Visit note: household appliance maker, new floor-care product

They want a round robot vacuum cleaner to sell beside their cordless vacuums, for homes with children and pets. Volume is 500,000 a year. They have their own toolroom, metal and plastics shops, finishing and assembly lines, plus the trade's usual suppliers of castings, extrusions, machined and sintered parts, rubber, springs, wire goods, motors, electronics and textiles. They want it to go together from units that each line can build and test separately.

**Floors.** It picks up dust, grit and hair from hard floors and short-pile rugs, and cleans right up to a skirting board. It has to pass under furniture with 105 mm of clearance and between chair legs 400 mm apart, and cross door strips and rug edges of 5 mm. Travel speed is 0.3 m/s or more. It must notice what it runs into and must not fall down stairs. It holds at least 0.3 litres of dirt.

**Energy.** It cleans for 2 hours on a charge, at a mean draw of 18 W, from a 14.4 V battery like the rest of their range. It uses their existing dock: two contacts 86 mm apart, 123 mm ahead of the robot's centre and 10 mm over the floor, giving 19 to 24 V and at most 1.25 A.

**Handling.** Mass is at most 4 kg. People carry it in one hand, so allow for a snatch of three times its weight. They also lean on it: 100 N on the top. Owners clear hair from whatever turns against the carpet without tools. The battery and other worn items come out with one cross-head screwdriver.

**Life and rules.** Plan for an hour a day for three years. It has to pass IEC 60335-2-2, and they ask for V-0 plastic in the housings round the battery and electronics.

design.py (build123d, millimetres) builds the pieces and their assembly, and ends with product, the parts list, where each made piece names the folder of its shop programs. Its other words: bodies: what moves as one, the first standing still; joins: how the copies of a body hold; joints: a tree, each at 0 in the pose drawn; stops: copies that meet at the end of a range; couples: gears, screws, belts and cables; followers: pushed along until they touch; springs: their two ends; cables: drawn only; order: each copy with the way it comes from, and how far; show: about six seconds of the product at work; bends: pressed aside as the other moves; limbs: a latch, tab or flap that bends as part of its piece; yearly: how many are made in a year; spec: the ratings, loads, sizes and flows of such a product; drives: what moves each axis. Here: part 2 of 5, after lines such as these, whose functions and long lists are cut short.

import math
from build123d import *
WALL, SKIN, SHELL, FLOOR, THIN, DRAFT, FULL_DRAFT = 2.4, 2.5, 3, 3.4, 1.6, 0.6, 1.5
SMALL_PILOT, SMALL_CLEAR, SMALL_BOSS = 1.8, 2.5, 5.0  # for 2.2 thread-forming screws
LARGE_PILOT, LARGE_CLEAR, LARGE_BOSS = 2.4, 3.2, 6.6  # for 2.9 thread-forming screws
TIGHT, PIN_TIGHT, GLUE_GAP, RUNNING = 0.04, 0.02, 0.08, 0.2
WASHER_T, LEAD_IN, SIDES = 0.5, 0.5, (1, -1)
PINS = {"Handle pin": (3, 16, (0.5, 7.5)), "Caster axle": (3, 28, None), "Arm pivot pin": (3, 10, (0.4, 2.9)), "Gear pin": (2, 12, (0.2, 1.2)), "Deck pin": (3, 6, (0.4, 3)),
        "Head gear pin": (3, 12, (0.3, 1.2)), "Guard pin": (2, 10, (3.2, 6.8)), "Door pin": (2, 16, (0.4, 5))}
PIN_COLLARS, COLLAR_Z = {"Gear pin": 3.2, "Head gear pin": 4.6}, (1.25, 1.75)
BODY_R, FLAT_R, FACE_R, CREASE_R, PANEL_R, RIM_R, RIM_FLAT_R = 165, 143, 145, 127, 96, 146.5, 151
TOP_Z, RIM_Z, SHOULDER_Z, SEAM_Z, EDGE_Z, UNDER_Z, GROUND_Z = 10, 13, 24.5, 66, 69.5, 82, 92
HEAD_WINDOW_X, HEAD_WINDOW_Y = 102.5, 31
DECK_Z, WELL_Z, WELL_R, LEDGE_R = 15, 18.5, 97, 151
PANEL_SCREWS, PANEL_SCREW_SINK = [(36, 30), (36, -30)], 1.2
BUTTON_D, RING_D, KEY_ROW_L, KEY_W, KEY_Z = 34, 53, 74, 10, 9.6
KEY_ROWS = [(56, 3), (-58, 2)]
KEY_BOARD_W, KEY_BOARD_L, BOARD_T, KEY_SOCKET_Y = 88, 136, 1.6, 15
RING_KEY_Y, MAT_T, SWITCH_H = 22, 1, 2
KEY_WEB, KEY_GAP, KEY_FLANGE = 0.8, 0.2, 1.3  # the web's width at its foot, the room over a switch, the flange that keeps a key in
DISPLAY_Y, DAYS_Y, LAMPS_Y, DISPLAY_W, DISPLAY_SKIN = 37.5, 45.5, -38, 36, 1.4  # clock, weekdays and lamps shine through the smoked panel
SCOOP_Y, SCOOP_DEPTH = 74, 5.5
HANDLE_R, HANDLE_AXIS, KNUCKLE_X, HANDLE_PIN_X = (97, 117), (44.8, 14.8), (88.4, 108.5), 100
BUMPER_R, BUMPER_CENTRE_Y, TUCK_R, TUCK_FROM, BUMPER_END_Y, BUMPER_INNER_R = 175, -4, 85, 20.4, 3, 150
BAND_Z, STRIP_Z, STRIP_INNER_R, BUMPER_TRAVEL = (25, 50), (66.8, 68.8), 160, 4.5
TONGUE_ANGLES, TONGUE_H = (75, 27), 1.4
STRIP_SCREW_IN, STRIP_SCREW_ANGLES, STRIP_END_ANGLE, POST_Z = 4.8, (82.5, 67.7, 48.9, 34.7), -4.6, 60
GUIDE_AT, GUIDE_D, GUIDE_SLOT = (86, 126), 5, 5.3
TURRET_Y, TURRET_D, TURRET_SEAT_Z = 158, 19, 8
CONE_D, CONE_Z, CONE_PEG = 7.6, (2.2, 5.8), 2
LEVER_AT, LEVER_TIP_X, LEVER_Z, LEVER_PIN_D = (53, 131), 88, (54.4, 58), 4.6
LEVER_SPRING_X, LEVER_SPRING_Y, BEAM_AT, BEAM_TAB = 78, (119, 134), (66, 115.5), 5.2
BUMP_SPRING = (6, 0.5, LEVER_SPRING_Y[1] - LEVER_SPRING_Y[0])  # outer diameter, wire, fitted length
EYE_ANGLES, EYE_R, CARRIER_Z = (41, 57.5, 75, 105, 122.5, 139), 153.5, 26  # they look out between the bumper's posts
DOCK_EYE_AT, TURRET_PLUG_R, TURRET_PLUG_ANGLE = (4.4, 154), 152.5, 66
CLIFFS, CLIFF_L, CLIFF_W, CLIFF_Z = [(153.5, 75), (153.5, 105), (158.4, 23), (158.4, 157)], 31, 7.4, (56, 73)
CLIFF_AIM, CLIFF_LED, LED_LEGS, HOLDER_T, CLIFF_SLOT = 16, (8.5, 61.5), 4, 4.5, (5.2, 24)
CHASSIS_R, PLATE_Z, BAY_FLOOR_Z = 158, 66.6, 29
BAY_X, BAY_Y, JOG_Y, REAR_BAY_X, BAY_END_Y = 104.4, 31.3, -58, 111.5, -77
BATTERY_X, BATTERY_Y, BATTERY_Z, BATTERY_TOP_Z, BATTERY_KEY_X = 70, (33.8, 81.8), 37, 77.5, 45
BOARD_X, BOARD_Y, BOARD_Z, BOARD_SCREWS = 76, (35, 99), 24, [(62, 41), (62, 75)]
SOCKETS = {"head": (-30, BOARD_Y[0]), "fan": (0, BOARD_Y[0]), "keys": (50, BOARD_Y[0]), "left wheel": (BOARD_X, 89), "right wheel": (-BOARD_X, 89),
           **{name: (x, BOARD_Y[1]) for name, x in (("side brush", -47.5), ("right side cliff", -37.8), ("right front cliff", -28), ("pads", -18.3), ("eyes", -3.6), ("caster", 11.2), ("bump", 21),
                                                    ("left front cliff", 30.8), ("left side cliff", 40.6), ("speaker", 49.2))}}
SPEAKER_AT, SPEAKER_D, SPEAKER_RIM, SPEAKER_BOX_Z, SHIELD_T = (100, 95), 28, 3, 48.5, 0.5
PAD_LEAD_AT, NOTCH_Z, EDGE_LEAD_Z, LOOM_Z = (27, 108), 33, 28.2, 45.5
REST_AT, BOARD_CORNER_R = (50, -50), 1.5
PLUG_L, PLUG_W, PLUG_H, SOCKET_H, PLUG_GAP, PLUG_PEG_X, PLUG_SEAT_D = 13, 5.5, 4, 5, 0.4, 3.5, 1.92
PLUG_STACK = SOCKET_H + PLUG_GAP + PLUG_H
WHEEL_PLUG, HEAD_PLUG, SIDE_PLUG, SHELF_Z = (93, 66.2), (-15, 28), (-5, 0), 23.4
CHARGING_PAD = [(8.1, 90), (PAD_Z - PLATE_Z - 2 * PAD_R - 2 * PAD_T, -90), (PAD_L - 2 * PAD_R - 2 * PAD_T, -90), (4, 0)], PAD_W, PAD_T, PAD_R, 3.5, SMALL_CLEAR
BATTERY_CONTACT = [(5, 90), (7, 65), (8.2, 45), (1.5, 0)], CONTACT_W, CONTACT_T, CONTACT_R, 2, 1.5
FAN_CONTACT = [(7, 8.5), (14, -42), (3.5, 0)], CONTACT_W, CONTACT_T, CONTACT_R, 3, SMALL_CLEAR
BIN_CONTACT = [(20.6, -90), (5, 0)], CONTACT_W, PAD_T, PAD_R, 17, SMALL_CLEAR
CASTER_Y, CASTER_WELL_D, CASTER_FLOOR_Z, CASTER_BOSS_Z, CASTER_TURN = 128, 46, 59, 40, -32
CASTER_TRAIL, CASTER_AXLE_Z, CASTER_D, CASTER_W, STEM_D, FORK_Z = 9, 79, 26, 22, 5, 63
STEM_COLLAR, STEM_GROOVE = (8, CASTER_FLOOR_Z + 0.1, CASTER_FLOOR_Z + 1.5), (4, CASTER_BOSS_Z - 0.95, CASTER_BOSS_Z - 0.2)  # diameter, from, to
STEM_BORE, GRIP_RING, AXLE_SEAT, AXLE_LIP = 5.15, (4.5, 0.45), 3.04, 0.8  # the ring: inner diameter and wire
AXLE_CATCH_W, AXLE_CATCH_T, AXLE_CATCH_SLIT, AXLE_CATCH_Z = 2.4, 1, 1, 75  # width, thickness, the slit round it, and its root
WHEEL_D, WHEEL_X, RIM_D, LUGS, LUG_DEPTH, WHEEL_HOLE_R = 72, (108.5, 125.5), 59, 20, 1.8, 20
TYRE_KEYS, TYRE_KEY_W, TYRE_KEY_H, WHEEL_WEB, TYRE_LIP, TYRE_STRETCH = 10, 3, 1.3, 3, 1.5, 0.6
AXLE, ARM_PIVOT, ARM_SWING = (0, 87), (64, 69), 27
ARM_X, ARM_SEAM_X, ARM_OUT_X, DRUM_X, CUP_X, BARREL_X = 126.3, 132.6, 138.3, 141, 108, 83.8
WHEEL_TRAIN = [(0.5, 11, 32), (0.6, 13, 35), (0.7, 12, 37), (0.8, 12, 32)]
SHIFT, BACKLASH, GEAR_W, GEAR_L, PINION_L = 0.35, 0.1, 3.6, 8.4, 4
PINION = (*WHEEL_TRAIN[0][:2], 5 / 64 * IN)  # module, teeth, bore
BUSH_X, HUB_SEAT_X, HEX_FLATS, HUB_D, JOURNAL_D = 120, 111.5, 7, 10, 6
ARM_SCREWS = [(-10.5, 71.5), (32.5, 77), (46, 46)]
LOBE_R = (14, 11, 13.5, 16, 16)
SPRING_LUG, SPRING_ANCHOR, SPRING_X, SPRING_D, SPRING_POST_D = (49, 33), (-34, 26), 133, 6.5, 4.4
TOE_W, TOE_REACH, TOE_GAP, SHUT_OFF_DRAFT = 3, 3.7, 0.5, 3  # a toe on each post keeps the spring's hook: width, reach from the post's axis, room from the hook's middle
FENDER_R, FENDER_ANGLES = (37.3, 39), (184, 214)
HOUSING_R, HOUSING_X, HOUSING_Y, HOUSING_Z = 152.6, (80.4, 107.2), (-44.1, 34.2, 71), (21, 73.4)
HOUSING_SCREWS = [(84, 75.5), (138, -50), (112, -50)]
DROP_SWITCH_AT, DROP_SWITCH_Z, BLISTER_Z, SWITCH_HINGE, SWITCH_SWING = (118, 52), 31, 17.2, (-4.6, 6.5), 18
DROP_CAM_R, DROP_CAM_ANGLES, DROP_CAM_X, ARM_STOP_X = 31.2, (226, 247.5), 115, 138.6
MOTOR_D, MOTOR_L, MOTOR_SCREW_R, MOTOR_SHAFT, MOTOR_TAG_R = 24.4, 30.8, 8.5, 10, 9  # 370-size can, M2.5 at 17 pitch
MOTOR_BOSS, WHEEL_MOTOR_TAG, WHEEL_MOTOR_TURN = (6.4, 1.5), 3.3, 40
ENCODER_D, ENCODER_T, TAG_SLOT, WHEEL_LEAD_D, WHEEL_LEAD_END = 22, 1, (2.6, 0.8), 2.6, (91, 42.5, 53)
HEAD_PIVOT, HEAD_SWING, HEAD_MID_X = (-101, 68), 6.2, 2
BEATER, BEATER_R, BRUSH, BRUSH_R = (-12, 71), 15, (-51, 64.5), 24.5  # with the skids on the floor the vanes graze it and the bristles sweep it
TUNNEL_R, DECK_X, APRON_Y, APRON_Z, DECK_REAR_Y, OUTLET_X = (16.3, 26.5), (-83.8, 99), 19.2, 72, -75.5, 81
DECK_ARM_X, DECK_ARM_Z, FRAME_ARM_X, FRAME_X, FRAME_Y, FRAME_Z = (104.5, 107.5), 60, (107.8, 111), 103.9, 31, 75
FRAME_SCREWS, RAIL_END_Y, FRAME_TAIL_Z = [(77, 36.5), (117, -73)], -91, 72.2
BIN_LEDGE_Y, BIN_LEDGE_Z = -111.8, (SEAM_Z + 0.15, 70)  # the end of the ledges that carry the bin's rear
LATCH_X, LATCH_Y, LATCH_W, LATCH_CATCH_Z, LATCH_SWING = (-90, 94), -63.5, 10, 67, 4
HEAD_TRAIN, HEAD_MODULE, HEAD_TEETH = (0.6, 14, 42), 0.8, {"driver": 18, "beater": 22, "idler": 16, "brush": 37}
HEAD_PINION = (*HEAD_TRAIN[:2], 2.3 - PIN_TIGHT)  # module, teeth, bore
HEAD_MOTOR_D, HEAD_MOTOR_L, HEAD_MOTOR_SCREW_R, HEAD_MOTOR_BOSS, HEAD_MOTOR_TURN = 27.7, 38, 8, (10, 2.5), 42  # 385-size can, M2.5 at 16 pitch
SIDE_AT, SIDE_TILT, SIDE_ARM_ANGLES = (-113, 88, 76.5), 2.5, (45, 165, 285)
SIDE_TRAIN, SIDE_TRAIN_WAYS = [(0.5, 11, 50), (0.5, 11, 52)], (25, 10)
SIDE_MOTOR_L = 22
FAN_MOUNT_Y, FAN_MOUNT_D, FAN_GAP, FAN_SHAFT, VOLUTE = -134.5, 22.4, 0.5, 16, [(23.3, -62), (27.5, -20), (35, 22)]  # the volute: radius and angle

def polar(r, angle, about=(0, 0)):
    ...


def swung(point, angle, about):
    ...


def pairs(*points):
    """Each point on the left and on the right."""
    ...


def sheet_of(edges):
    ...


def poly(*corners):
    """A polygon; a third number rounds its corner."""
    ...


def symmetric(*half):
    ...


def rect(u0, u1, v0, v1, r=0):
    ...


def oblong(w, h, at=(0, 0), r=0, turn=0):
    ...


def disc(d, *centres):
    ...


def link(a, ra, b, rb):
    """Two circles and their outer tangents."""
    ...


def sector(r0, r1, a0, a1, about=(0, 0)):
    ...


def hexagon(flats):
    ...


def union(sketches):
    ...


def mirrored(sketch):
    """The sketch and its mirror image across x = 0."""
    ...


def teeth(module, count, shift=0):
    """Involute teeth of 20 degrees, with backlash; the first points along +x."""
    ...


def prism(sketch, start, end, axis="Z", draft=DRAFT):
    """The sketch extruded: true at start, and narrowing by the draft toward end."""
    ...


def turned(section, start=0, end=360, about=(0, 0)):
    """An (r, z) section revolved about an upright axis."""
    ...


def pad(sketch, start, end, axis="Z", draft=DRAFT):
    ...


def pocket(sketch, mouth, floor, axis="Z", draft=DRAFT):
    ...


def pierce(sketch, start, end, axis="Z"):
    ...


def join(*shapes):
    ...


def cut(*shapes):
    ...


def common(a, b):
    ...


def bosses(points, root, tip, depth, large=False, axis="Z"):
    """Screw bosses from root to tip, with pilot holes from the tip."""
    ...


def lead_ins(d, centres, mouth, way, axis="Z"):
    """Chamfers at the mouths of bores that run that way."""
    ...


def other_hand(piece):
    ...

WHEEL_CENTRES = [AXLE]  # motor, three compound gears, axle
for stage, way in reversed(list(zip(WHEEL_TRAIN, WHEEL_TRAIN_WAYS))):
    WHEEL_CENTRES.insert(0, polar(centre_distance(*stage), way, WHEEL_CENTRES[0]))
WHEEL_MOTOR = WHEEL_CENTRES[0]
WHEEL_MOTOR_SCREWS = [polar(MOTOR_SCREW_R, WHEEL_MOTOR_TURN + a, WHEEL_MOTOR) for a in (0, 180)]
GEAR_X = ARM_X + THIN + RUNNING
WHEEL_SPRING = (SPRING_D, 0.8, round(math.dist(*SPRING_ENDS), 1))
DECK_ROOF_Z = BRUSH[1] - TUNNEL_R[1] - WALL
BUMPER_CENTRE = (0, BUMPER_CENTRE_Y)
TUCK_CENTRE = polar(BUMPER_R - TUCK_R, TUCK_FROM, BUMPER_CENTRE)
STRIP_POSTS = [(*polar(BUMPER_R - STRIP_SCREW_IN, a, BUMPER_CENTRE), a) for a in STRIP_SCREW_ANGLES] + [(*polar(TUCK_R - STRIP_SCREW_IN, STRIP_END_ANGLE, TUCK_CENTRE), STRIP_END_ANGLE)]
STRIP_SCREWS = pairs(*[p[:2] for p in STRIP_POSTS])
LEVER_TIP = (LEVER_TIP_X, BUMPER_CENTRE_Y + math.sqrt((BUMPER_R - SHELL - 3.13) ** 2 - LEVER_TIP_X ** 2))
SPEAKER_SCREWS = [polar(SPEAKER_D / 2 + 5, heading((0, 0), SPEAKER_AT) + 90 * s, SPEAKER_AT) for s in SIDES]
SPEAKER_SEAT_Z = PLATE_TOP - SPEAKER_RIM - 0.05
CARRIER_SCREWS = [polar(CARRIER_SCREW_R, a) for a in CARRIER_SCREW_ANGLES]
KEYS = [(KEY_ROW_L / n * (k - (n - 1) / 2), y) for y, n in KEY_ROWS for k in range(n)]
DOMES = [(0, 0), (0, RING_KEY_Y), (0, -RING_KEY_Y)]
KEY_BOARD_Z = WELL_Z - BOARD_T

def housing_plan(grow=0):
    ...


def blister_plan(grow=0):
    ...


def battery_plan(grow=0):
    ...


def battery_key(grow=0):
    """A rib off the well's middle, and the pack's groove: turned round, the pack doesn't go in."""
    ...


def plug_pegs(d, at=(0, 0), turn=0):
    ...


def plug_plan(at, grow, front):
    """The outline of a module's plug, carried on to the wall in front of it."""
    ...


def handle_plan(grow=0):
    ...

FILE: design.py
def panel_form(inset=0):
    """All that lies under the centre panel's face, with its finger scoop."""
    z = TOP_Z + inset
    return prism(poly((-110, z), (SCOOP_Y, z), (PANEL_R, z + SCOOP_DEPTH), (110, z + SCOOP_DEPTH), (110, 40), (-110, 40)), -110, 110, "X", 0)


def key_row(y, grow=0):
    return oblong(KEY_ROW_L + 2 * grow, KEY_W + 2 * grow, (0, y), KEY_W / 2 + grow - 0.5)


def display_windows():
    return rect(-DISPLAY_W / 2, DISPLAY_W / 2, DISPLAY_Y - 7, DAYS_Y + 2, 1) + oblong(DISPLAY_W, 6, (0, LAMPS_Y), 1)


def make_centre_panel():
    with BuildPart() as part:
        join(common(prism(disc(2 * PANEL_R), WELL_Z, TOP_Z - 1), panel_form()))
        cut(common(prism(disc(2 * PANEL_R - 3.6), WELL_Z, TOP_Z - 1), panel_form(SHELL)))
        pierce(oblong(10, 18, (KEY_BOARD_W / 2 - 3, KEY_SOCKET_Y), 2), TOP_Z + SKIN, TOP_Z + SHELL)  # over the socket
        pierce(display_windows(), TOP_Z + DISPLAY_SKIN, TOP_Z + SHELL)
        pierce(union([disc(RING_D + 0.6)] + [key_row(y, 0.3) for y, _ in KEY_ROWS]), 0, 20)
        bosses(pairs(*PANEL_SCREWS), TOP_Z + SHELL, KEY_BOARD_Z, 5.7)
        ribs = [rect(58, 59.6, -73, 71)] + [rect(59, math.sqrt((PANEL_R - 1) ** 2 - y * y), y - 0.8, y + 0.8) for y in (-45, -15, 15, 45)]
        pad(mirrored(union(ribs)), TOP_Z + SHELL, WELL_Z - 0.2)
        # Two ribs press the keypad onto its board
        pad(mirrored(rect(28.4, 30, -50, 48)), TOP_Z + SHELL, KEY_BOARD_Z - MAT_T)
    return part.part


def make_handle():
    y, z = HANDLE_AXIS
    ends = mirrored(rect(60, KNUCKLE_X[0], y - 1, y + 8) + rect(KNUCKLE_X[1], 130, y - 1, y + 7))
    with BuildPart() as part:
        pad(handle_plan() - ends, z, TOP_Z)
        pocket(sector(HANDLE_R[0] + 1.8, HANDLE_R[1] - 1.8, 34, 146), z, TOP_Z + SKIN)
        knuckle = prism(disc(2 * (z - TOP_Z) - 0.1, HANDLE_AXIS), -120, 120, "X", 0)
        join(*[common(knuckle, prism(mirrored(rect(*KNUCKLE_X, y - 6, y + 6)), z, z + s * 6)) for s in SIDES])
        pierce(disc(3 - PIN_TIGHT, HANDLE_AXIS), -120, 120, "X")
    return part.part


def key_plinths(grow=0):
    return [key_row(y, grow) for y, _ in KEY_ROWS] + [disc(12 + 2 * grow, DOMES[0])] + [oblong(12 + 2 * grow, 6 + 2 * grow, d, 1 + grow) for d in DOMES[1:]]


def make_keypad():
    """Silicone mat with five keys, and three stems under the button and the ring keys. Each stands on a thin sloping web, which folds under a finger."""
    mat, under = KEY_BOARD_Z - MAT_T, KEY_BOARD_Z - SWITCH_H - KEY_GAP
    keys = union([key_row(y) & oblong(KEY_ROW_L / n - 1.1, 20, (x, y)) for x, y in KEYS for row, n in KEY_ROWS if row == y])
    foot = mat - under + KEY_GAP
    with BuildPart() as part:
        pad(union([rect(-31, 31, -58, 56) - mirrored(rect(12, 21, -4, 4, 1)) - display_windows(), *[key_row(y, 3.5) for y, _ in KEY_ROWS]]), KEY_BOARD_Z, mat, draft=0)
        pad(union(key_plinths(foot + KEY_WEB)), mat, under - 0.6, draft=45)
        pad(keys, under - 0.6, KEY_Z, draft=1)
        pad(disc(12, DOMES[0]) + oblong(12, 5, DOMES[1], 1) + oblong(12, 5, DOMES[2], 1), under - 0.6, KEY_Z + 1.6, draft=0)
        pierce(union(key_plinths(foot)), KEY_BOARD_Z, mat)
        pocket(union(key_plinths(foot)), mat, under, draft=45)
        # A groove lets the air pass from key to key
        pierce(rect(-0.6, 0.6, KEY_ROWS[1][0], KEY_ROWS[0][0]), KEY_BOARD_Z, KEY_BOARD_Z - 0.3)
    return part.part


def make_clean_button():
    r, top, tab = BUTTON_D / 2, KEY_Z - 0.3, KEY_Z + 4.4
    with BuildPart() as part:
        join(turned(poly((0, top), (r - 0.1, top + 0.4, 0.6), (r, tab), (r, tab + 1), (r - 1.4, tab + 1), (r - 1.5, KEY_Z + 1.6), (7.3, KEY_Z + 1.6), (7.2, 13.5), (5.9, 13.5), (5.9, KEY_Z + 1.6), (0, KEY_Z + 1.6))))
        pierce(union([sector(r - 3, r + 1, a - 38, a + 38) for a in (90, 270)]), KEY_Z + 3.6, tab + 1)  # room for the ring keys' webs
        pad(mirrored(sector(r - 1.3, r + KEY_FLANGE, -45, 45)), tab, tab + 1, draft=0)  # they lie under the ring keys, clear of their stroke
    return part.part


def ring_key_plan():
    return (disc(RING_D) - disc(BUTTON_D + 0.6)) & rect(-40, 40, 0.2, 40)


def make_ring_key():
    with BuildPart() as part:
        pad(ring_key_plan(), KEY_Z + 3.8, KEY_Z + 0.1)
        pad(sector(RING_D / 2 - 1, RING_D / 2 + KEY_FLANGE, 3, 177), KEY_Z + 4.5, TOP_Z + SHELL + 0.05)  # it lies under the panel
        pierce(oblong(11.8, 4.8, DOMES[1], 0.9), KEY_Z + 1.6, KEY_Z + 4)
        pierce(mirrored(sector(BUTTON_D / 2 + 1.8, RING_D / 2 - 1.5, 6, 66)), KEY_Z + 1.6, KEY_Z + 4)
    return part.part


def key_board_plan():
    return oblong(KEY_BOARD_W, KEY_BOARD_L, r=6) - disc(SMALL_CLEAR, *pairs(*PANEL_SCREWS))


def make_key_board():
    with BuildPart() as part:
        pad(key_board_plan(), 0, BOARD_T, draft=0)
    return part.part


def main_board_plan():
    return rect(-BOARD_X, BOARD_X, *BOARD_Y, BOARD_CORNER_R) - disc(LARGE_CLEAR, *pairs(*BOARD_SCREWS))


def make_main_board():
    with BuildPart() as part:
        pad(main_board_plan(), 0, BOARD_T, draft=0)
    return part.part


def make_board_shield():
    with BuildPart() as part:
        pad(main_board_plan(), 0, SHIELD_T, draft=0)
    return part.part


# Stamped contacts

def bent_strip(runs, thickness, radius):
    """The (x, z) section of a strip whose underside starts at the origin along +x."""
    under, over, at, way = [], [], (0, 0), 0
    for length, bend in runs:
        end = polar(length, way, at)
        under.append(Edge.make_line(at, end))
        over.append(Edge.make_line(polar(thickness, way + 90, at), polar(thickness, way + 90, end)))
        at = end
        if bend:
            sign = math.copysign(1, bend)
            radii = (radius + thickness, radius) if bend > 0 else (radius, radius + thickness)
            centre = polar(radii[0], way + 90 * sign, at)
            for edges, r in zip((under, over), radii):
                edges.append(Edge.make_three_point_arc(*[polar(r, way - 90 * sign + bend * t, centre) for t in (0, 0.5, 1)]))
            at, way = polar(radii[0], way - 90 * sign + bend, centre), way + bend
    return sheet_of([*under, Edge.make_line(at, polar(thickness, way + 90, at)), *over, Edge.make_line((0, thickness), (0, 0))])


def contact(runs, width, thickness, radius, hole_x, hole_d):
    with BuildPart() as part:
        pad(bent_strip(runs, thickness, radius), -width / 2, width / 2, "Y", 0)
        pierce(disc(hole_d, (hole_x, 0)), -1, thickness + 0.01)
    return part.part


def make_charging_pad():
    return contact(*CHARGING_PAD)


def make_battery_contact():
    return contact(*BATTERY_CONTACT)


def make_fan_contact():
    return contact(*FAN_CONTACT)


def make_bin_contact():
    return contact(*BIN_CONTACT)


def make_battery():
    top = BATTERY_TOP_Z
    with BuildPart() as part:
        pad(battery_plan(-0.6) - battery_key(0.5), BATTERY_Z, top, draft=0)
        # Recesses for its two pull tabs
        pierce(mirrored(rect(40, 66, BATTERY_Y[0] + 14, BATTERY_Y[1] - 14, 3)), top - 1, top)
    return part.part


def plug_blade(grow=0):
    """Two cut corners key it."""
    x, y = 4.5 + grow, 1.1 + grow
    return poly((-x, -y), (x - 1, -y), (x, 0.8 - y), (x, y - 0.8), (x - 1, y), (-x, y))


def make_module_socket():
    with BuildPart() as part:
        pad(oblong(PLUG_L, PLUG_W, r=0.6), 0, SOCKET_H, draft=0)
        pad(plug_pegs(2), 0, -2, draft=0)
        pierce(plug_blade(0.35), SOCKET_H, SOCKET_H - 3.4)
        pocket(plug_blade(0.35 + LEAD_IN), SOCKET_H, SOCKET_H - LEAD_IN, draft=45)
        # Six contact springs, where the blade holds them back
        pad(union([oblong(1.2, 0.5, (x, s * 1.4)) for x in (-2.5, 0, 2.5) for s in SIDES]), SOCKET_H - 3.4, SOCKET_H - 1, draft=0)
    return part.part


def make_module_plug():
    with BuildPart() as part:
        pad(oblong(PLUG_L, PLUG_W, r=0.6), 0, PLUG_H, draft=0)
        pad(plug_pegs(2), 0, -2, draft=0)
        pad(plug_blade(), PLUG_H, PLUG_H + PLUG_GAP + 2.8, draft=0)
    return part.part


def make_turret_plug():  # plug and socket, mated
    with BuildPart() as part:
        pad(oblong(PLUG_L, 5, r=0.6), 0, PLUG_H, draft=0)
        pad(plug_pegs(2), 0, -2, draft=0)
        pad(oblong(4, 3.6, (PLUG_L / 2 + 2, 0)), 0.6, PLUG_H - 0.6, draft=0)
    return part.part


def make_pad_lug():
    with BuildPart() as part:
        pad(disc(5.5) + rect(0, 5, -1.2, 1.2) - disc(2.7), 0, WASHER_T, draft=0)
        pad(rect(4.2, 8.5, -1.2, 1.2), 0, 2.4, draft=0)
    return part.part


def make_speaker():
    with BuildPart() as part:
        join(turned(poly((0, 0.8), (12, 0.8), (12.5, 0), (SPEAKER_D / 2, 0), (SPEAKER_D / 2, SPEAKER_RIM), (8, 4), (8, 7), (0, 7))))
    return part.part


def make_speaker_housing():
    """It closes the speaker's back and clamps its rim."""
    with BuildPart() as part:
        pad(disc(SPEAKER_D + 3.4, SPEAKER_AT), SPEAKER_SEAT_Z, SPEAKER_BOX_Z)
        pad(link(SPEAKER_SCREWS[0], 3.2, SPEAKER_SCREWS[1], 3.2), SPEAKER_SEAT_Z, SPEAKER_SEAT_Z - 2, draft=0)
        pocket(disc(SPEAKER_D - 0.6, SPEAKER_AT), SPEAKER_SEAT_Z, SPEAKER_BOX_Z + WALL)
        pierce(disc(SMALL_CLEAR, *SPEAKER_SCREWS) + disc(2, *[(SPEAKER_AT[0] + s * 4, SPEAKER_AT[1]) for s in SIDES]), SPEAKER_BOX_Z, SPEAKER_SEAT_Z)
    return part.part


# Bumper

def behind(r, section):
    return poly(*[(r - c[0], *c[1:]) for c in section])


def tucks(section, start, end):
    return [turned(behind(TUCK_R, section), start, end, TUCK_CENTRE), turned(behind(TUCK_R, section), 180 - end, 180 - start, (-TUCK_CENTRE[0], TUCK_CENTRE[1]))]

def round_bumper(section, end=-18):
    """A section of (depth behind the outer face, z, radius) carried round the bumper and its tucked ends."""
    return turned(behind(BUMPER_R, section), TUCK_FROM, 180 - TUCK_FROM, BUMPER_CENTRE) + tucks(section, end, TUCK_FROM)


def bumper_room(inset):
    return round_bumper([(0.3 + inset, BAND_Z[0]), (14 + 0.4 * inset, RIM_Z - 0.2 + inset), (40, RIM_Z - 0.2 + inset), (40, 90), (0.3 + inset, 90)], -30)


def post_plan(grow=0):
    return mirrored(union([oblong(5.4 + 2 * grow, 6.4 + 2 * grow, p[:2], 2.4, p[2]) for p in STRIP_POSTS]))


def make_bumper():
    low, high = BAND_Z
    lip, turret = RIM_Z - 0.2, (0, TURRET_Y)
    with BuildPart() as part:
        join(round_bumper([(0.2, low), (0.25, low - 1.2, 1.5), (14, lip, 6), (28, lip), (28, lip + 2), (15.4, lip + 2), (4.8, low)]))
        pierce(disc(2 * BUMPER_INNER_R), 0, 90)
        # End pillars of the window
        join(*tucks([(0.2, low), (3.6, low), (3.2, high), (0.45, high)], -18, -1))
        pocket(rect(-200, 200, -50, BUMPER_END_Y), 90, 0, draft=DRAFT)
        # Posts for the strip's screws
        join(common(prism(post_plan(), 17, POST_Z), bumper_room(1)))
        pocket(disc(SMALL_PILOT, *STRIP_SCREWS), POST_Z, POST_Z - 9)
        # Seat of the turret
        join(prism(disc(TURRET_D + 3, turret), low - 1, TURRET_SEAT_Z) - bumper_room(1) - prism(rect(-20, 20, 100, BUMPER_INNER_R + 10), lip + 2, 30, draft=0))
        pocket(disc(TURRET_D - 1, turret), low + 1, TURRET_SEAT_Z + 3)
        pierce(disc(15 + GLUE_GAP, turret), 0, 20)
    return part.part


def window_tongues(outer, inner, length):
    """Tongues on the window's edge, which stand behind the lip of the strip."""
    return mirrored(union([oblong(inner - outer, length, polar(BUMPER_R - (outer + inner) / 2, a, BUMPER_CENTRE), turn=a) for a in TONGUE_ANGLES]))


def make_bumper_window():
    low, high = BAND_Z
    with BuildPart() as part:
        join(round_bumper([(0, high), (0.27, low), (SHELL - 0.27, low), (SHELL, high)], -0.8))
        pocket(post_plan(0.25), low, high)  # grooves that the posts run in
        pad(window_tongues(1.1, 1.95, 6), high, high + TONGUE_H)
    return part.part


def make_bumper_strip():
    high, (under, top) = BAND_Z[1], STRIP_Z
    guides = link(GUIDE_AT, 5.6, (GUIDE_AT[0] + 5, GUIDE_AT[1] + 10.5), 7)
    with BuildPart() as part:
        join(round_bumper([(0.18, high), (0, under), (0.02, top, 1.2), (18, top), (18, under), (SHELL + 0.2, under), (SHELL + 0.02, high)]))
        pierce(disc(2 * STRIP_INNER_R), 0, 90)
        pocket(rect(-200, 200, -50, BUMPER_END_Y - 0.2), high, 90, draft=DRAFT)
        pocket(window_tongues(1.05, 4, 6.4), high, high + TONGUE_H + 0.2)
        pocket(post_plan(0.1), high, POST_Z)
        # Room for the cliff sensors and the side brush when the bumper is pushed in
        pierce(union([oblong(CLIFF_W + 1.4, CLIFF_L + 4, polar(d, 90, polar(r, a)), 3.6, a) for r, a in CLIFFS for d in (0, BUMPER_TRAVEL)]), under - 1, top + 1)
        pierce(link(SIDE_AT[:2], 17, (SIDE_AT[0], SIDE_AT[1] + BUMPER_TRAVEL), 17), under - 1, top + 1)
        # Slotted tongues that guide it and end its travel
        pad(mirrored(guides), under, top, draft=0)
        pierce(mirrored(oblong(GUIDE_SLOT, GUIDE_D + BUMPER_TRAVEL + 0.1, (GUIDE_AT[0], GUIDE_AT[1] + BUMPER_TRAVEL / 2), GUIDE_D / 2)), under, top)
        pad(disc(5.8, *STRIP_SCREWS), under, POST_Z)
        pad(disc(7, *STRIP_SCREWS), under, under - 1.2)
        pierce(disc(4.7, *STRIP_SCREWS), top, under + 0.2)
        pocket(disc(SMALL_CLEAR + 0.1, *STRIP_SCREWS), POST_Z, top)
    return part.part


def make_turret_lens():
    r = TURRET_D / 2
    with BuildPart() as part:
        join(turned(poly((r - 0.1, 1.6), (r, TURRET_SEAT_Z), (7.5, TURRET_SEAT_Z), (7.5, TURRET_SEAT_Z + 3), (2.5 + GLUE_GAP / 2, TURRET_SEAT_Z + 3), (2.5 + GLUE_GAP / 2, TURRET_SEAT_Z - 0.5), (6.8, TURRET_SEAT_Z - 1.5), (7, 4), (7, 1.6))))
    return part.part


def make_turret_cap():
    r, seat = TURRET_D / 2, CONE_Z[0]
    with BuildPart() as part:
        join(turned(poly((0, 0), (r, 0), (r, 1.6), (7 - GLUE_GAP / 2, 1.6), (7 - GLUE_GAP / 2, seat), (0, seat))))
        pad(disc(CONE_PEG - GLUE_GAP), seat, seat + 1.2, draft=0)
    return part.part


def make_turret_cone():
    """A mirror that stands free behind the lens, and turns level light from all round onto the receiver."""
    seat, tip = CONE_Z
    with BuildPart() as part:
        join(turned(poly((CONE_PEG / 2, seat), (CONE_D / 2, seat), (CONE_D / 2, seat + 0.4), (0.6, tip), (0, tip), (0, seat + 1.4), (CONE_PEG / 2, seat + 1.4))))
    return part.part


def make_ir_receiver():
    with BuildPart() as part:
        join(turned(poly((0, -4.5), (2.5, -4.5, 2), (2.5, 0), (3, 0), (3, 1.5), (0, 1.5))))
    return part.part


def make_bump_lever():
    x, y = LEVER_SPRING_X, LEVER_SPRING_Y[1]
    with BuildPart() as part:
        outline = union([link(LEVER_AT, 4.4, LEVER_TIP, 3) - rect(x - 4, x + 4, y - 5, y), rect(x - 4, x + 4, y, y + 5) + rect(x - 7, x, y, y + 3), rect(x - 1.5, x + 1.5, y - 3, y + 1), rect(BEAM_AT[0] + 0.2, BEAM_AT[0] + 1.6, BEAM_AT[1] + 6, y)])
        pad(outline, LEVER_Z[1], LEVER_Z[0])
        pierce(disc(LEVER_PIN_D + 0.15, LEVER_AT), *LEVER_Z)
    return part.part


def make_right_bump_lever():
    return other_hand(make_bump_lever())


def make_light_barrier():
    with BuildPart() as part:
        pad(rect(-6, 6, -2, 8) - rect(-2, 2, 2.2, 9), 0, -6.4, draft=0)
        pad(link((0, 0), 2.5, (0, -BEAM_TAB), 2.5) - disc(SMALL_CLEAR, (0, -BEAM_TAB)), 0, -THIN, draft=0)
        pad(disc(2.5), 0, 4, draft=0)
    return part.part


def coil(outer, wire, length):
    with BuildPart() as part:
        pad(disc(outer) - disc(outer - 2 * wire), 0, length, draft=0)
    return part.part


def make_bump_spring():
    return coil(*BUMP_SPRING)


def make_sensor_carrier():
    first, last, floor = EYE_ANGLES[0] - 3.2, EYE_ANGLES[-1] + 3.2, CARRIER_Z + 2
    with BuildPart() as part:
        pad(sector(EYE_R - 5.6, EYE_R + 4, first, last) + sector(EYE_R - 12.5, EYE_R, 78, 102), CARRIER_Z, floor, draft=0)
        baffles = [Rot(0, 0, a) * rect(EYE_R - 5, EYE_R + 3.5, s * 6.1 - 0.9, s * 6.1 + 0.9) for a in EYE_ANGLES for s in SIDES]
        # A blade parts the two docking receivers, so that each sees its own side of the dock's beam
        baffles += [rect(x - 0.9, x + 0.9, EYE_R - 5, EYE_R + 3.5) for x in (-2 * DOCK_EYE_AT[0], 0, 2 * DOCK_EYE_AT[0])]
        pad(sector(EYE_R - 5.6, EYE_R - 3.6, first, last) + baffles, floor, BAND_Z[1] - 8)
        # The outer wall keeps dust and stray light out between the eyes, and rests on the chassis's rim
        walls = [(a + 2.2, b - 2.2) for a, b in zip(EYE_ANGLES, EYE_ANGLES[1:])]
        pad(union([sector(EYE_R + 1.6, EYE_R + 4, *ends) for ends in walls]) - rect(-2 * DOCK_EYE_AT[0], 2 * DOCK_EYE_AT[0], 0, 200), floor, LOOM_Z + 2)
        pierce(disc(2.5 + GLUE_GAP, *[polar(EYE_R, a) for a in EYE_ANGLES], *pairs(DOCK_EYE_AT)) + disc(SMALL_CLEAR, *CARRIER_SCREWS), CARRIER_Z, floor)
        pierce(plug_pegs(2 - TIGHT, polar(TURRET_PLUG_R, TURRET_PLUG_ANGLE), TURRET_PLUG_ANGLE + 90), CARRIER_Z, floor)
    return part.part


def make_dock_receiver():
    with BuildPart() as part:
        pad(oblong(6, 4), 0, 7, draft=0)
        pad(disc(2.5), 0, -2, draft=0)
        pad(disc(4, (0, 4)), 2, 3.5, "Y", 0)
    return part.part


def make_proximity_sensor():
    with BuildPart() as part:
        pad(oblong(6, 10), 0, 7, draft=0)
        pad(disc(2.5), 0, -2, draft=0)
        pad(disc(3, (-2.5, 3.5), (2.5, 3.5)), 3, 4.4, "X", 0)
    return part.part


def make_cliff_lens():
    low, top = CLIFF_Z
    with BuildPart() as part:
        body = oblong(CLIFF_L + TIGHT, CLIFF_W + TIGHT, r=3)
        pad(body, PLATE_Z, top)
        pad(body, PLATE_Z, low)
        pocket(oblong(CLIFF_L - 2.4, CLIFF_W - 2.4, r=0.3), low, top - 2)
        # A groove parts the emitter's window from the detector's
        pierce(oblong(1.2, 10), top - 0.8, top)
    return part.part


def cliff_led_place(side):
    """Emitter and detector lean together, so that their beams cross on the floor."""
    return Pos(side * CLIFF_LED[0], 0.3, CLIFF_LED[1]) * Rot(0, -side * CLIFF_AIM, 0)


def make_cliff_holder():
    low, top = CLIFF_Z
    tube = poly((-1.7, -9), (1.7, -9), (1.7, 0), (1.95, 0), (1.95, 1.05), (1.5, 1.05), (1.5, 16), (-1.5, 16), (-1.5, 1.05), (-1.95, 1.05), (-1.95, 0), (-1.7, 0))
    with BuildPart() as part:
        pad(symmetric((CLIFF_L / 2 - 1.3, low), (CLIFF_L / 2 - 1.45, top - 2.05)), -HOLDER_T / 2, HOLDER_T / 2, "Y")
        middle = symmetric((5.8, low + 1.6), (2.6, top - 3.7))
        pocket(mirrored(Pos(*CLIFF_LED) * Rot(0, 0, CLIFF_AIM) * tube) + middle, HOLDER_T / 2, -1.2, "Y")
        pierce(mirrored(Pos(*CLIFF_LED) * Rot(0, 0, CLIFF_AIM) * rect(-1.4, 1.4, 0.04, 1.01)), -1.2, -HOLDER_T, "Y")
    return part.part


# Caster

def stem_profile():
    r, tip, foot, (d, under, over) = STEM_D / 2, CASTER_BOSS_Z - 3, FORK_Z + 3, STEM_COLLAR
    return [(0, tip), (r - 0.4, tip), (r, tip + 0.4), (r, under), (d / 2, under), (d / 2, over), (r, over), (r, foot - 0.4), (r - 0.4, foot), (0, foot)]


def make_caster_stem():
    d, start, end = STEM_GROOVE
    with BuildPart() as part:
        join(turned(poly(*stem_profile())))
        cut(turned(rect(d / 2, STEM_D, start, end)))  # for the grip ring
    return part.part


def make_grip_ring():
    """It closes into the stem's groove in the bore and springs open above it, so that the caster pulls out by hand."""
    inner, wire = GRIP_RING
    with BuildPart() as part:
        join(turned(disc(wire, ((inner + wire) / 2, 0)), 20, 340))
    return part.part


def lip_windows():
    end = PINS["Caster axle"][1] / 2 + 0.1
    return mirrored(oblong(AXLE_LIP, AXLE_CATCH_W, (end - AXLE_LIP / 2, -CASTER_TRAIL)))


def make_caster_fork():
    r, half, axle = CASTER_WELL_D / 2 - 0.8, CASTER_W / 2 + 0.5, (-CASTER_TRAIL, CASTER_AXLE_Z)
    end, top = PINS["Caster axle"][1] / 2 + 0.1, CASTER_AXLE_Z + 3.4
    hood = lambda t: turned(poly((0, FORK_Z), (r - t, FORK_Z), (r - t - 0.1, 70 - 0.3 * t, 5), (12 - 0.5 * t, 85 - t, 8), (0, 86 - t)))
    nest = lambda t: rect(-half - t, half + t, -30, -CASTER_TRAIL + CASTER_D / 2 + 1 + t, 4 + t)
    with BuildPart() as part:
        join(hood(0))
        cut(hood(1.8) - prism(nest(1.8), 90, FORK_Z - 1))
        pad(mirrored(rect(half - 0.5, end + 1.7, axle[0] - 3.6, axle[0] + 3.6)), 72, top)
        pocket(nest(0), 90, FORK_Z + 1.8)
        pad(disc(9), FORK_Z, CASTER_FLOOR_Z + 1.5)
        pad(disc(8), FORK_Z + 1, FORK_Z + 3)
        pierce(disc(STEM_D - TIGHT), 50, 70)
        # The axle lies in two open seats; its ends click under the lips of two springy catches, and it is prised out for cleaning
        pierce(disc(AXLE_SEAT, axle) + Pos(*axle) * symmetric((AXLE_SEAT / 2, 0), (AXLE_SEAT / 2, 1.4), (2.1, 3.4), (2.1, 10)), -end, end, "X")
        lip, back, room = end - AXLE_LIP, end + AXLE_CATCH_T, AXLE_CATCH_W / 2 + AXLE_CATCH_SLIT
        pocket(mirrored(rect(lip, back + AXLE_CATCH_SLIT, axle[0] - room, axle[0] + room)), AXLE_CATCH_Z, top + 1, draft=-DRAFT)
        catch = poly((end, AXLE_CATCH_Z), (back, AXLE_CATCH_Z), (back - 0.1, top), (end, top), (lip, top - 1.2), (lip, top - 1.5), (end, top - 1.5 - AXLE_LIP))
        pad(mirrored(catch), axle[0] - AXLE_CATCH_W / 2, axle[0] + AXLE_CATCH_W / 2, "Y", 0)
        pierce(lip_windows(), FORK_Z, AXLE_CATCH_Z)
    return part.part


def make_roller_half():
    """Half of the caster's barrel; a sensor watches the light and the dark half pass."""
    def barrel(t):
        w, end, crown = CASTER_W / 2 - t, 10 - t, CASTER_D / 2 - t
        section = sheet_of([Edge.make_line((0, -w), (end, -w + 0.2)), Edge.make_three_point_arc((end, -w + 0.2), (crown, 0), (end, w - 0.2)), Edge.make_line((end, w - 0.2), (0, w)), Edge.make_line((0, w), (0, -w))])
        return turned(section, 0, 180)
    with BuildPart() as part:
        join(barrel(0))
        cut(barrel(2))
        # A pin and a hole locate the other half
        pin, hole = pairs((CASTER_D / 2 - 3, 0))
        join(common(prism(disc(4, pin, hole), CASTER_D / 2, 0, "Y"), barrel(1)))
        pad(disc(1.5, pin), 0, -1.6, "Y")
        pocket(disc(1.6, hole), 0, 2, "Y")
        pierce(disc(3 + RUNNING), -20, 20)
    return part.part


# Motors and gears; teeth, pins and journals run in white lithium grease

def motor_can(d, length, screw_r, shaft_d, boss=MOTOR_BOSS, tag=2):
    """A brushed motor: its face at z = 0, with two M2.5 holes and two terminals."""
    r, high = boss[0] / 2, boss[1]
    with BuildPart() as part:
        join(turned(poly((0, high), (r, high), (r, 0), (d / 2, 0, 0.8), (d / 2, -length), (r, -length), (r, -length - high), (0, -length - high))))
        pad(oblong(2, 0.5, (0, MOTOR_TAG_R)) + oblong(2, 0.5, (0, -MOTOR_TAG_R)), -length, -length - tag, draft=0)
        pierce(disc(2.5, (screw_r, 0), (-screw_r, 0)), 0, -4)
        pierce(disc(shaft_d + 0.06), high, -length - high)
        pierce(disc(d - 8.6), -5, -length + 5)
    return part.part


def motor_rotor(d, length, shaft_d, shaft, tail=1):
    with BuildPart() as part:
        pad(disc(shaft_d), shaft, -length - tail, draft=0)
        pad(disc(d - 9.2), -5.1, -length + 5.1, draft=0)
    return part.part


def make_wheel_motor():
    return motor_can(MOTOR_D, MOTOR_L, MOTOR_SCREW_R, 2, tag=WHEEL_MOTOR_TAG)


def make_wheel_rotor():
    return motor_rotor(MOTOR_D, MOTOR_L, 2, MOTOR_SHAFT, 9)


def make_fan_motor():
    return motor_can(MOTOR_D, MOTOR_L, MOTOR_SCREW_R, 2)


def make_fan_rotor():
    return motor_rotor(MOTOR_D, MOTOR_L, 2, FAN_SHAFT)


def make_head_motor():
    return motor_can(HEAD_MOTOR_D, HEAD_MOTOR_L, HEAD_MOTOR_SCREW_R, 2.3, HEAD_MOTOR_BOSS)


def make_head_rotor():
    return motor_rotor(HEAD_MOTOR_D, HEAD_MOTOR_L, 2.3, MOTOR_SHAFT + 0.4)


def make_side_motor():
    return motor_can(MOTOR_D, SIDE_MOTOR_L, MOTOR_SCREW_R, 2)


def make_side_rotor():
    return motor_rotor(MOTOR_D, SIDE_MOTOR_L, 2, 5.8)


def pinion(module, count, bore):
    with BuildPart() as part:
        pad(teeth(module, count, SHIFT), 0, PINION_L, draft=0)
        pierce(disc(bore), 0, PINION_L)
    return part.part


def make_pinion():
    return pinion(*PINION)


def make_head_pinion():
    return pinion(*HEAD_PINION)


def compound_gear(driven_by, drives, pin=2, shift=SHIFT):
    """The wheel of one stage and the pinion of the next."""
    with BuildPart() as part:
        pad(teeth(driven_by[0], driven_by[2], -SHIFT), 0, GEAR_W, draft=0)
        pad(teeth(drives[0], drives[1], shift), GEAR_W, GEAR_L, draft=0)
        pierce(disc(pin + 0.12), 0, GEAR_L)
        web = driven_by[0] * (driven_by[2] - 3.2) - 3.6
        if web > 14:
            pierce(disc(web) - disc(pin + 4), 0, 1.6)
    return part.part


def make_first_gear():
    return compound_gear(*WHEEL_TRAIN[0:2])


def make_second_gear():
    return compound_gear(*WHEEL_TRAIN[1:3])


def make_third_gear():
    return compound_gear(*WHEEL_TRAIN[2:4])


def make_side_compound_gear():
    return compound_gear(*SIDE_TRAIN)


def make_head_compound_gear():
    with BuildPart() as part:
        join(compound_gear(HEAD_TRAIN, (HEAD_MODULE, HEAD_TEETH["driver"]), 3, 0))
        pocket(disc(9.6) - disc(6), GEAR_L, GEAR_W)
    return part.part


# Wheel module (the left one)

def make_output_gear():
    module, _, count = WHEEL_TRAIN[3]
    with BuildPart() as part:
        pad(teeth(module, count, -SHIFT), 0, 4, draft=0)
        pierce(disc(18.5) - disc(8.5), 4, 2.2)
        pad(disc(HUB_D), 0, BUSH_X - 0.2 - GEAR_X)
        pad(hexagon(HEX_FLATS), BUSH_X - 0.2 - GEAR_X, HUB_SEAT_X + THIN - GEAR_X)
        pad(disc(JOURNAL_D), 4, DRUM_X - 0.3 - GEAR_X)
        pocket(disc(LARGE_PILOT), HUB_SEAT_X + THIN - GEAR_X, -1)
        pocket(disc(2.6), DRUM_X - 0.3 - GEAR_X, 1)
    return part.part


def tyre_keys(play=0):
    """Ribs in the tyre and grooves in the rim, which carry the torque."""
    return union([Rot(0, 0, 360 / TYRE_KEYS * k) * rect(RIM_D / 2 - TYRE_KEY_H + play, RIM_D / 2 + 1, play - TYRE_KEY_W / 2, TYRE_KEY_W / 2 - play) for k in range(TYRE_KEYS)])


def make_wheel():
    face, width = WHEEL_X[0] - GEAR_X, WHEEL_X[1] - WHEEL_X[0]
    seat, boss = HUB_SEAT_X - GEAR_X, BUSH_X - 0.2 - GEAR_X
    with BuildPart() as part:
        pad(disc(RIM_D), face + TYRE_LIP, face + width - 0.3)
        pad(disc(RIM_D - 2 * TYRE_LIP), face + TYRE_LIP, face)  # a rebate for the tyre's lip
        pocket(disc(RIM_D - 6), face + width - 0.3, face + WHEEL_WEB)
        pocket(tyre_keys(), face + width - 0.3, face + WHEEL_WEB)
        spokes = [Rot(0, 0, 60 * k + 30) * rect(5, RIM_D / 2 - 1.5, -1, 1) for k in range(6)]
        pad(union(spokes), face + 1, boss - 1)
        pad(disc(13), face + 1, boss)
        pocket(hexagon(HEX_FLATS + 0.06), boss, seat + THIN)
        pocket(hexagon(HEX_FLATS + 0.06 + 2 * LEAD_IN), boss, boss - LEAD_IN - 0.1, draft=45)
        pierce(disc(8), face, seat)
        pierce(disc(2.4, (WHEEL_HOLE_R, 0)), face, face + WHEEL_WEB)
        pierce(disc(LARGE_CLEAR), face, boss)
    return part.part


def make_tyre():
    half, r = (WHEEL_X[1] - WHEEL_X[0]) / 2, WHEEL_D / 2
    bore, lip = RIM_D / 2 - TYRE_STRETCH, RIM_D / 2 - TYRE_LIP - TYRE_STRETCH
    with BuildPart() as part:
        # Its lip hooks over the rim's shoulder, and its keys end against the web: it can't walk off either way
        join(turned(poly((lip, -half), (r, -half, 1.2), (r, half, 1.2), (bore, half), (bore, TYRE_LIP - half), (lip, TYRE_LIP - half))))
        pad(tyre_keys(0.15), WHEEL_WEB - half + 0.1, half, draft=0)
        for s in SIDES:
            gaps = [Rot(0, 0, 360 / LUGS * (k + 0.25 * s)) * poly((r - LUG_DEPTH, -2.1), (r + 1, -2.9), (r + 1, 2.9), (r - LUG_DEPTH, 2.1)) for k in range(LUGS)]
            pierce(union(gaps), s * 0.3, s * (half + 1))
    return part.part


def lobes(inset=0, motor_r=LOBE_R[0]):
    return union([disc(2 * (r - inset), c) for r, c in zip((motor_r, *LOBE_R[1:]), WHEEL_CENTRES)])


def arm_plan():
    return union([lobes(), link(ARM_SCREWS[0], 3.2, AXLE, 13), disc(6.4, ARM_SCREWS[2]), link(ARM_SCREWS[1], 2.4, WHEEL_CENTRES[1], 6), link(WHEEL_MOTOR, 7, ARM_PIVOT, 3.8)])


def toe(post, angle):
    return Pos(*post) * Rot(0, 0, angle) * rect(0, TOE_REACH, -TOE_W / 2, TOE_W / 2)


def toe_window(post, angle, face, foot, axis="Z"):
    """The window beside a spring's post, through which the mould reaches the face of its toe."""
    return prism(toe(post, angle), face, foot, axis, -SHUT_OFF_DRAFT) - prism(disc(SPRING_POST_D - 0.2, post), face, foot, axis)


def lug_window():
    return toe_window(SPRING_LUG, 0, SPRING_X + TOE_GAP, ARM_X, "X")


def make_wheel_arm():
    wall = ARM_X + THIN
    with BuildPart() as part:
        pad(arm_plan(), ARM_X, ARM_SEAM_X, "X")
        pocket(lobes(THIN) - disc(SMALL_BOSS, *ARM_SCREWS), ARM_SEAM_X, wall, "X")
        # Fender behind the tyre
        pad(sector(12, FENDER_R[1], *FENDER_ANGLES, AXLE), ARM_X, wall, "X", 0)
        pad(sector(*FENDER_R, *FENDER_ANGLES, AXLE), ARM_X, WHEEL_X[0] - 0.6, "X")
        # Motor cup, pivot barrel, output bush and spring lug
        pad(disc(2 * LOBE_R[0], WHEEL_MOTOR), ARM_X, CUP_X, "X", 1.2)
        pad(disc(7.6, ARM_PIVOT), ARM_X, BARREL_X, "X")
        pad(link(WHEEL_MOTOR, 1.2, ARM_PIVOT, 1.2), ARM_X, CUP_X + 1, "X")
        # A cam about the pivot keeps the drop switch pressed, and lets it go only near full drop
        nose, foot = (polar(r, DROP_CAM_ANGLES[1], ARM_PIVOT) for r in (DROP_CAM_R - 1, 21.5))
        pad(sector(DROP_CAM_R - 1.8, DROP_CAM_R, *DROP_CAM_ANGLES, ARM_PIVOT) + link(nose, 0.9, foot, 0.9), ARM_X, DROP_CAM_X, "X")
        pocket(disc(MOTOR_D + 0.8, WHEEL_MOTOR), CUP_X, ARM_X, "X", 1.1)
        pad(disc(HUB_D + 4, AXLE), ARM_X, BUSH_X, "X")
        pocket(disc(HUB_D + RUNNING, AXLE), wall, BUSH_X, "X")
        pad(link(ARM_SCREWS[2], 4.5, SPRING_LUG, 3), ARM_X, wall + 1.7, "X", 0)
        tip = SPRING_X + 2.6
        pad(disc(SPRING_POST_D, SPRING_LUG), wall, tip, "X")
        pad(toe(SPRING_LUG, 0), SPRING_X + TOE_GAP, tip, "X")
        cut(lug_window())
        pocket(disc(3 + RUNNING, ARM_PIVOT), BARREL_X, BARREL_X + 24, "X")
        pocket(disc(3 + RUNNING, ARM_PIVOT), ARM_SEAM_X, BARREL_X + 26, "X")
        pierce(disc(MOTOR_BOSS[0] + 0.1, WHEEL_MOTOR) + disc(2.7, *WHEEL_MOTOR_SCREWS) + disc(2 - PIN_TIGHT, *WHEEL_CENTRES[1:4]), ARM_X, wall, "X")
        pierce(disc(PIN_COLLARS["Gear pin"] + RUNNING, *WHEEL_CENTRES[1:4]), ARM_X + COLLAR_Z[0], wall, "X")
        lead_ins(HUB_D + RUNNING, [AXLE], wall, -1, "X")
        pocket(disc(SMALL_PILOT, *ARM_SCREWS), ARM_SEAM_X, ARM_X, "X")
    return part.part


def make_right_wheel_arm():
    return other_hand(make_wheel_arm())


def make_arm_cover():
    flange = ARM_SEAM_X + THIN
    with BuildPart() as part:
        pad(arm_plan(), ARM_SEAM_X, flange, "X", FULL_DRAFT)
        pad(lobes(0.1, 5.6), flange, ARM_OUT_X, "X", FULL_DRAFT)
        pad(disc(2 * LOBE_R[4] - 0.14, AXLE), flange, DRUM_X, "X", FULL_DRAFT)
        pocket(lobes(THIN, 5.6), ARM_SEAM_X, ARM_OUT_X - THIN, "X")
        pocket(disc(2 * LOBE_R[4] - 4, AXLE) - disc(JOURNAL_D + 4, AXLE) - disc(7, WHEEL_CENTRES[3]), ARM_OUT_X - THIN, DRUM_X - THIN, "X", FULL_DRAFT)
        pocket(disc(JOURNAL_D + 0.1, AXLE), ARM_OUT_X - THIN, DRUM_X, "X")
        pierce(disc(2.05, *WHEEL_CENTRES[1:4]) + disc(SMALL_CLEAR, *ARM_SCREWS) + disc(3 + RUNNING, ARM_PIVOT), ARM_SEAM_X, DRUM_X, "X")
        # The journal and a spigot in the motor's lobe guide the cover before the pins enter it
        lead_ins(JOURNAL_D + 0.1, [AXLE], ARM_OUT_X - THIN, 1, "X")
        lead_ins(2.05, WHEEL_CENTRES[1:4], ARM_OUT_X - THIN, 1, "X")
        room = LOBE_R[0] - THIN - 0.1
        pad(sector(room - THIN, room, -80, 95, WHEEL_MOTOR), ARM_SEAM_X, ARM_SEAM_X - 2.4, "X", 8)
    return part.part


def make_right_arm_cover():
    return other_hand(make_arm_cover())


def housing_rooms():
    """The room for the arm, and the blister's room over the tyre."""
    inner, rear, front, cheek, floor = HOUSING_X[0] + 3.1, HOUSING_Y[0] + WALL, HOUSING_Y[2] - WALL, ARM_SEAM_X + 2.2, HOUSING_Z[0] + THIN
    outline = poly((90, rear), (170, rear), (170, 61.4), (cheek, 61.4), (cheek, front), (inner, front), (inner, 20), (90, 20))
    outline &= disc(2 * (HOUSING_R - 3)) + (disc(2 * (HOUSING_R - THIN)) & rect(0, 170, 38, 80))
    return [prism(outline, HOUSING_Z[1], floor), prism(blister_plan(-THIN) + rect(100, ARM_X, -24.4, 14.4), floor, BLISTER_Z + THIN)]


def housing_notches():
    """For the chassis's socket and for the spring's lug."""
    return [prism(plug_plan(WHEEL_PLUG, 2.2, 75), HOUSING_Z[0], SHELF_Z + PLUG_STACK), prism(rect(ARM_X - 1, 145, 59, 75), HOUSING_Z[0], SPRING_LUG[1] + 4)]


def anchor_window():
    return toe_window((SPRING_X, SPRING_ANCHOR[0]), -90, SPRING_ANCHOR[1] + TOE_GAP, HOUSING_Z[0])


def make_wheel_housing():
    roof, rim = HOUSING_Z
    floor = roof + THIN
    ears = union([link(p, 3.4, (p[0], p[1] + (3.8 if p[1] < 0 else -3.8)), 3.3) for p in HOUSING_SCREWS])
    with BuildPart() as part:
        pad(housing_plan(), PLATE_Z, roof)
        pad(housing_plan(), PLATE_Z, rim)
        pad(ears, PLATE_Z, PLATE_Z + 2, draft=0)
        pad(blister_plan(), roof, BLISTER_Z)
        cut(*housing_rooms())
        # Stops of the arm, anchor of the spring, plinth of the drop switch
        # The robot's weight stands on a bracket of the outer wall, right over the axle's bearing
        y, z = swung(AXLE, ARM_SWING, ARM_PIVOT)
        pad(rect(ARM_STOP_X, HOUSING_R - 1.5, y - WALL / 2, y + WALL / 2) + rect(ARM_STOP_X, ARM_STOP_X + WALL, y - 5, y + 5), floor, z - LOBE_R[4] + 0.15)
        pad(rect(ARM_X - 4, ARM_X + 2.4, SPRING_LUG[0] - 6.3, SPRING_LUG[0] - 3.2), floor, SPRING_LUG[1])
        pad(rect(ARM_X, ARM_X + 2.2, SPRING_LUG[0] - 20, SPRING_LUG[0] - 4), floor, SPRING_LUG[1] - 2.4)
        anchor, tip = (SPRING_X, SPRING_ANCHOR[0]), SPRING_ANCHOR[1] + 4
        pad(disc(SPRING_POST_D, anchor), floor, tip)
        pad(toe(anchor, -90), SPRING_ANCHOR[1] + TOE_GAP, tip)
        cut(anchor_window())
        pad(disc(5.6, *[(DROP_SWITCH_AT[0], DROP_SWITCH_AT[1] + s * 3.25) for s in SIDES]), floor, DROP_SWITCH_Z)
        pierce(disc(2 + GLUE_GAP, *[(DROP_SWITCH_AT[0], DROP_SWITCH_AT[1] + s * 3.25) for s in SIDES]), roof, DROP_SWITCH_Z)
        pierce(disc(SMALL_CLEAR, *HOUSING_SCREWS), PLATE_Z, rim)
        pierce(disc(3 - PIN_TIGHT, ARM_PIVOT), 70, 160, "X")
        cut(*housing_notches())
        # Ledge of the module's plug
        ledge = SHELF_Z + PLUG_STACK
        pad(plug_plan(WHEEL_PLUG, 0.5, HOUSING_Y[2] - 1.5), ledge, ledge + WALL, draft=0)
        pierce(plug_pegs(PLUG_SEAT_D, WHEEL_PLUG), ledge, ledge + WALL)
    return part.part


def make_right_wheel_housing():
    return other_hand(make_wheel_housing())


def make_wheel_spring():
    return coil(*WHEEL_SPRING)


def make_drop_switch():
    with BuildPart() as part:
        pad(oblong(5.8, 12.8), 0, 6.5, draft=0)
        pad(disc(2, (0, 3.25), (0, -3.25)), 0, -4, draft=0)
    return part.part


def make_switch_lever():
    with BuildPart() as part:
        pad(poly((-6, 6.5), (-6, 6.8), (6, 10.3), (6, 10), (-4.6, 6.9), SWITCH_HINGE), -1.8, 1.8, "X", 0)
    return part.part


def encoder_plan():
    return disc(ENCODER_D) - disc(4)


def make_encoder_board():
    with BuildPart() as part:
        pad(encoder_plan(), 0, ENCODER_T, draft=0)
        pierce(union([oblong(*TAG_SLOT, (0, s * MOTOR_TAG_R), 0.39) for s in SIDES]), 0, ENCODER_T)  # it sits on the motor's rear boss, and the tags pass through
    return part.part


def make_lead_sleeve():
    with BuildPart() as part:
        pad(oblong(4, 4.2, r=0.6) - disc(WHEEL_LEAD_D), -0.5, -4.7, draft=0)
    return part.part


def make_encoder_magnet():
    with BuildPart() as part:
        pad(disc(13) - disc(2 - PIN_TIGHT), 0, 3, draft=0)
    return part.part

# Cleaning head

def under_frame_tails():
    """The (y, z) section of what the frame's tails leave free over the bottom cover's slope."""
    rear, low = -130, UNDER_Z + 20
    return poly((RAIL_END_Y, FRAME_Z), (RAIL_END_Y, low), (rear, low), (rear, BIN_LEDGE_Z[1]), (BIN_LEDGE_Y, BIN_LEDGE_Z[1]), (HEAD_PIVOT[0] - 5, FRAME_TAIL_Z), (RAIL_END_Y - 7, FRAME_TAIL_Z))


def make_head_frame():
    (arm_in, arm_out), top = FRAME_ARM_X, FRAME_Z + 2
    outer = symmetric((FRAME_X, FRAME_Y), (FRAME_X, JOG_Y - 0.4), (arm_out, JOG_Y - 0.4), (arm_out, HEAD_PIVOT[0] - 5))
    inner = symmetric((FRAME_X - 3, FRAME_Y - FLOOR), (FRAME_X - 3, JOG_Y - 0.4 - FLOOR), (arm_in, JOG_Y - 0.4 - FLOOR), (arm_in, -120))
    with BuildPart() as part:
        pad(outer - inner, FRAME_Z, BAY_FLOOR_Z + 1)
        pad((outer - inner) & rect(-120, 120, JOG_Y, 40), FRAME_Z, UNDER_Z - SHELL - 0.2)
        # Rails that hold the bin down and stop the deck, and four ears
        (front_x, front_y), (rear_x, rear_y) = FRAME_SCREWS
        rails = rect(HEAD_WINDOW_X - 0.3, arm_out, RAIL_END_Y, JOG_Y + 1) + link((arm_out - 2, rear_y), 5, (rear_x, rear_y), 3.4) + link((front_x, FRAME_Y + 1), 3.3, (front_x, front_y), 3.2)
        pad(mirrored(rails), FRAME_Z, top, draft=0)
        # Ledges for the bin's lugs
        pad(mirrored(rect(arm_in, arm_out, BIN_LEDGE_Y, HEAD_PIVOT[0])), FRAME_Z, BIN_LEDGE_Z[0])
        pierce(under_frame_tails(), -120, 120, "X")
        # A channel and two clips on the front wall
        cut(*[prism(oblong(7, 2, (0, FRAME_Y - FLOOR)), FRAME_Z, end, draft=-DRAFT) for end in (BAY_FLOOR_Z, UNDER_Z)])
        clips = mirrored(rect(67, 84, FRAME_Y - 5.5, FRAME_Y - 1))
        pad(clips, FRAME_Z, top + 0.5)
        pad(mirrored(rect(67.1, 68.7, FRAME_Y - 5.4, FRAME_Y - 1.1) + rect(82.3, 83.9, FRAME_Y - 5.4, FRAME_Y - 1.1)), top + 0.5, top + 2.4)
        # Ledge of the module's plug, and a notch for the socket and its leads
        ledge, seat = BAY_FLOOR_Z + PLUG_STACK, plug_plan(HEAD_PLUG, 0, FRAME_Y - 1.5)
        pocket(rect(SOCKETS["head"][0] - 5, HEAD_PLUG[0] + PLUG_L / 2 + 0.8, FRAME_Y - 6, FRAME_Y + 2), BAY_FLOOR_Z, ledge)
        pad(seat, ledge, ledge + WALL, draft=0)
        pad(seat & rect(-120, 120, FRAME_Y - FLOOR - 0.5, 40), ledge + WALL, UNDER_Z - SHELL - 0.2)
        pierce(plug_pegs(PLUG_SEAT_D, HEAD_PLUG), ledge, ledge + 2.2)
        pierce(disc(SMALL_CLEAR, *pairs(*FRAME_SCREWS)), FRAME_Z, top)
        pierce(disc(3 - PIN_TIGHT, HEAD_PIVOT), -120, 120, "X")
    return part.part


def tunnel(grow=0, rear=-130):
    """The room round both rollers, open to the floor and to the bin."""
    roof, front = BRUSH[1] - TUNNEL_R[1] - grow, BEATER[0] + TUNNEL_R[0] + grow
    start = polar(TUNNEL_R[0] + grow, -3, BEATER)
    return link(BEATER, TUNNEL_R[0] + grow, BRUSH, TUNNEL_R[1] + grow) + poly((rear, roof), (BRUSH[0], roof), BRUSH, BEATER, start, (front + 1.6, 100), (rear, 100))


def latch_windows():
    return union([rect(x - 4, x + 4, LATCH_CATCH_Z - 4, LATCH_CATCH_Z) for x in LATCH_X])


def deck_arm_slabs():
    return prism(mirrored(rect(*DECK_ARM_X, -110, DECK_REAR_Y + 1.5)), DECK_ROOF_Z, 80)
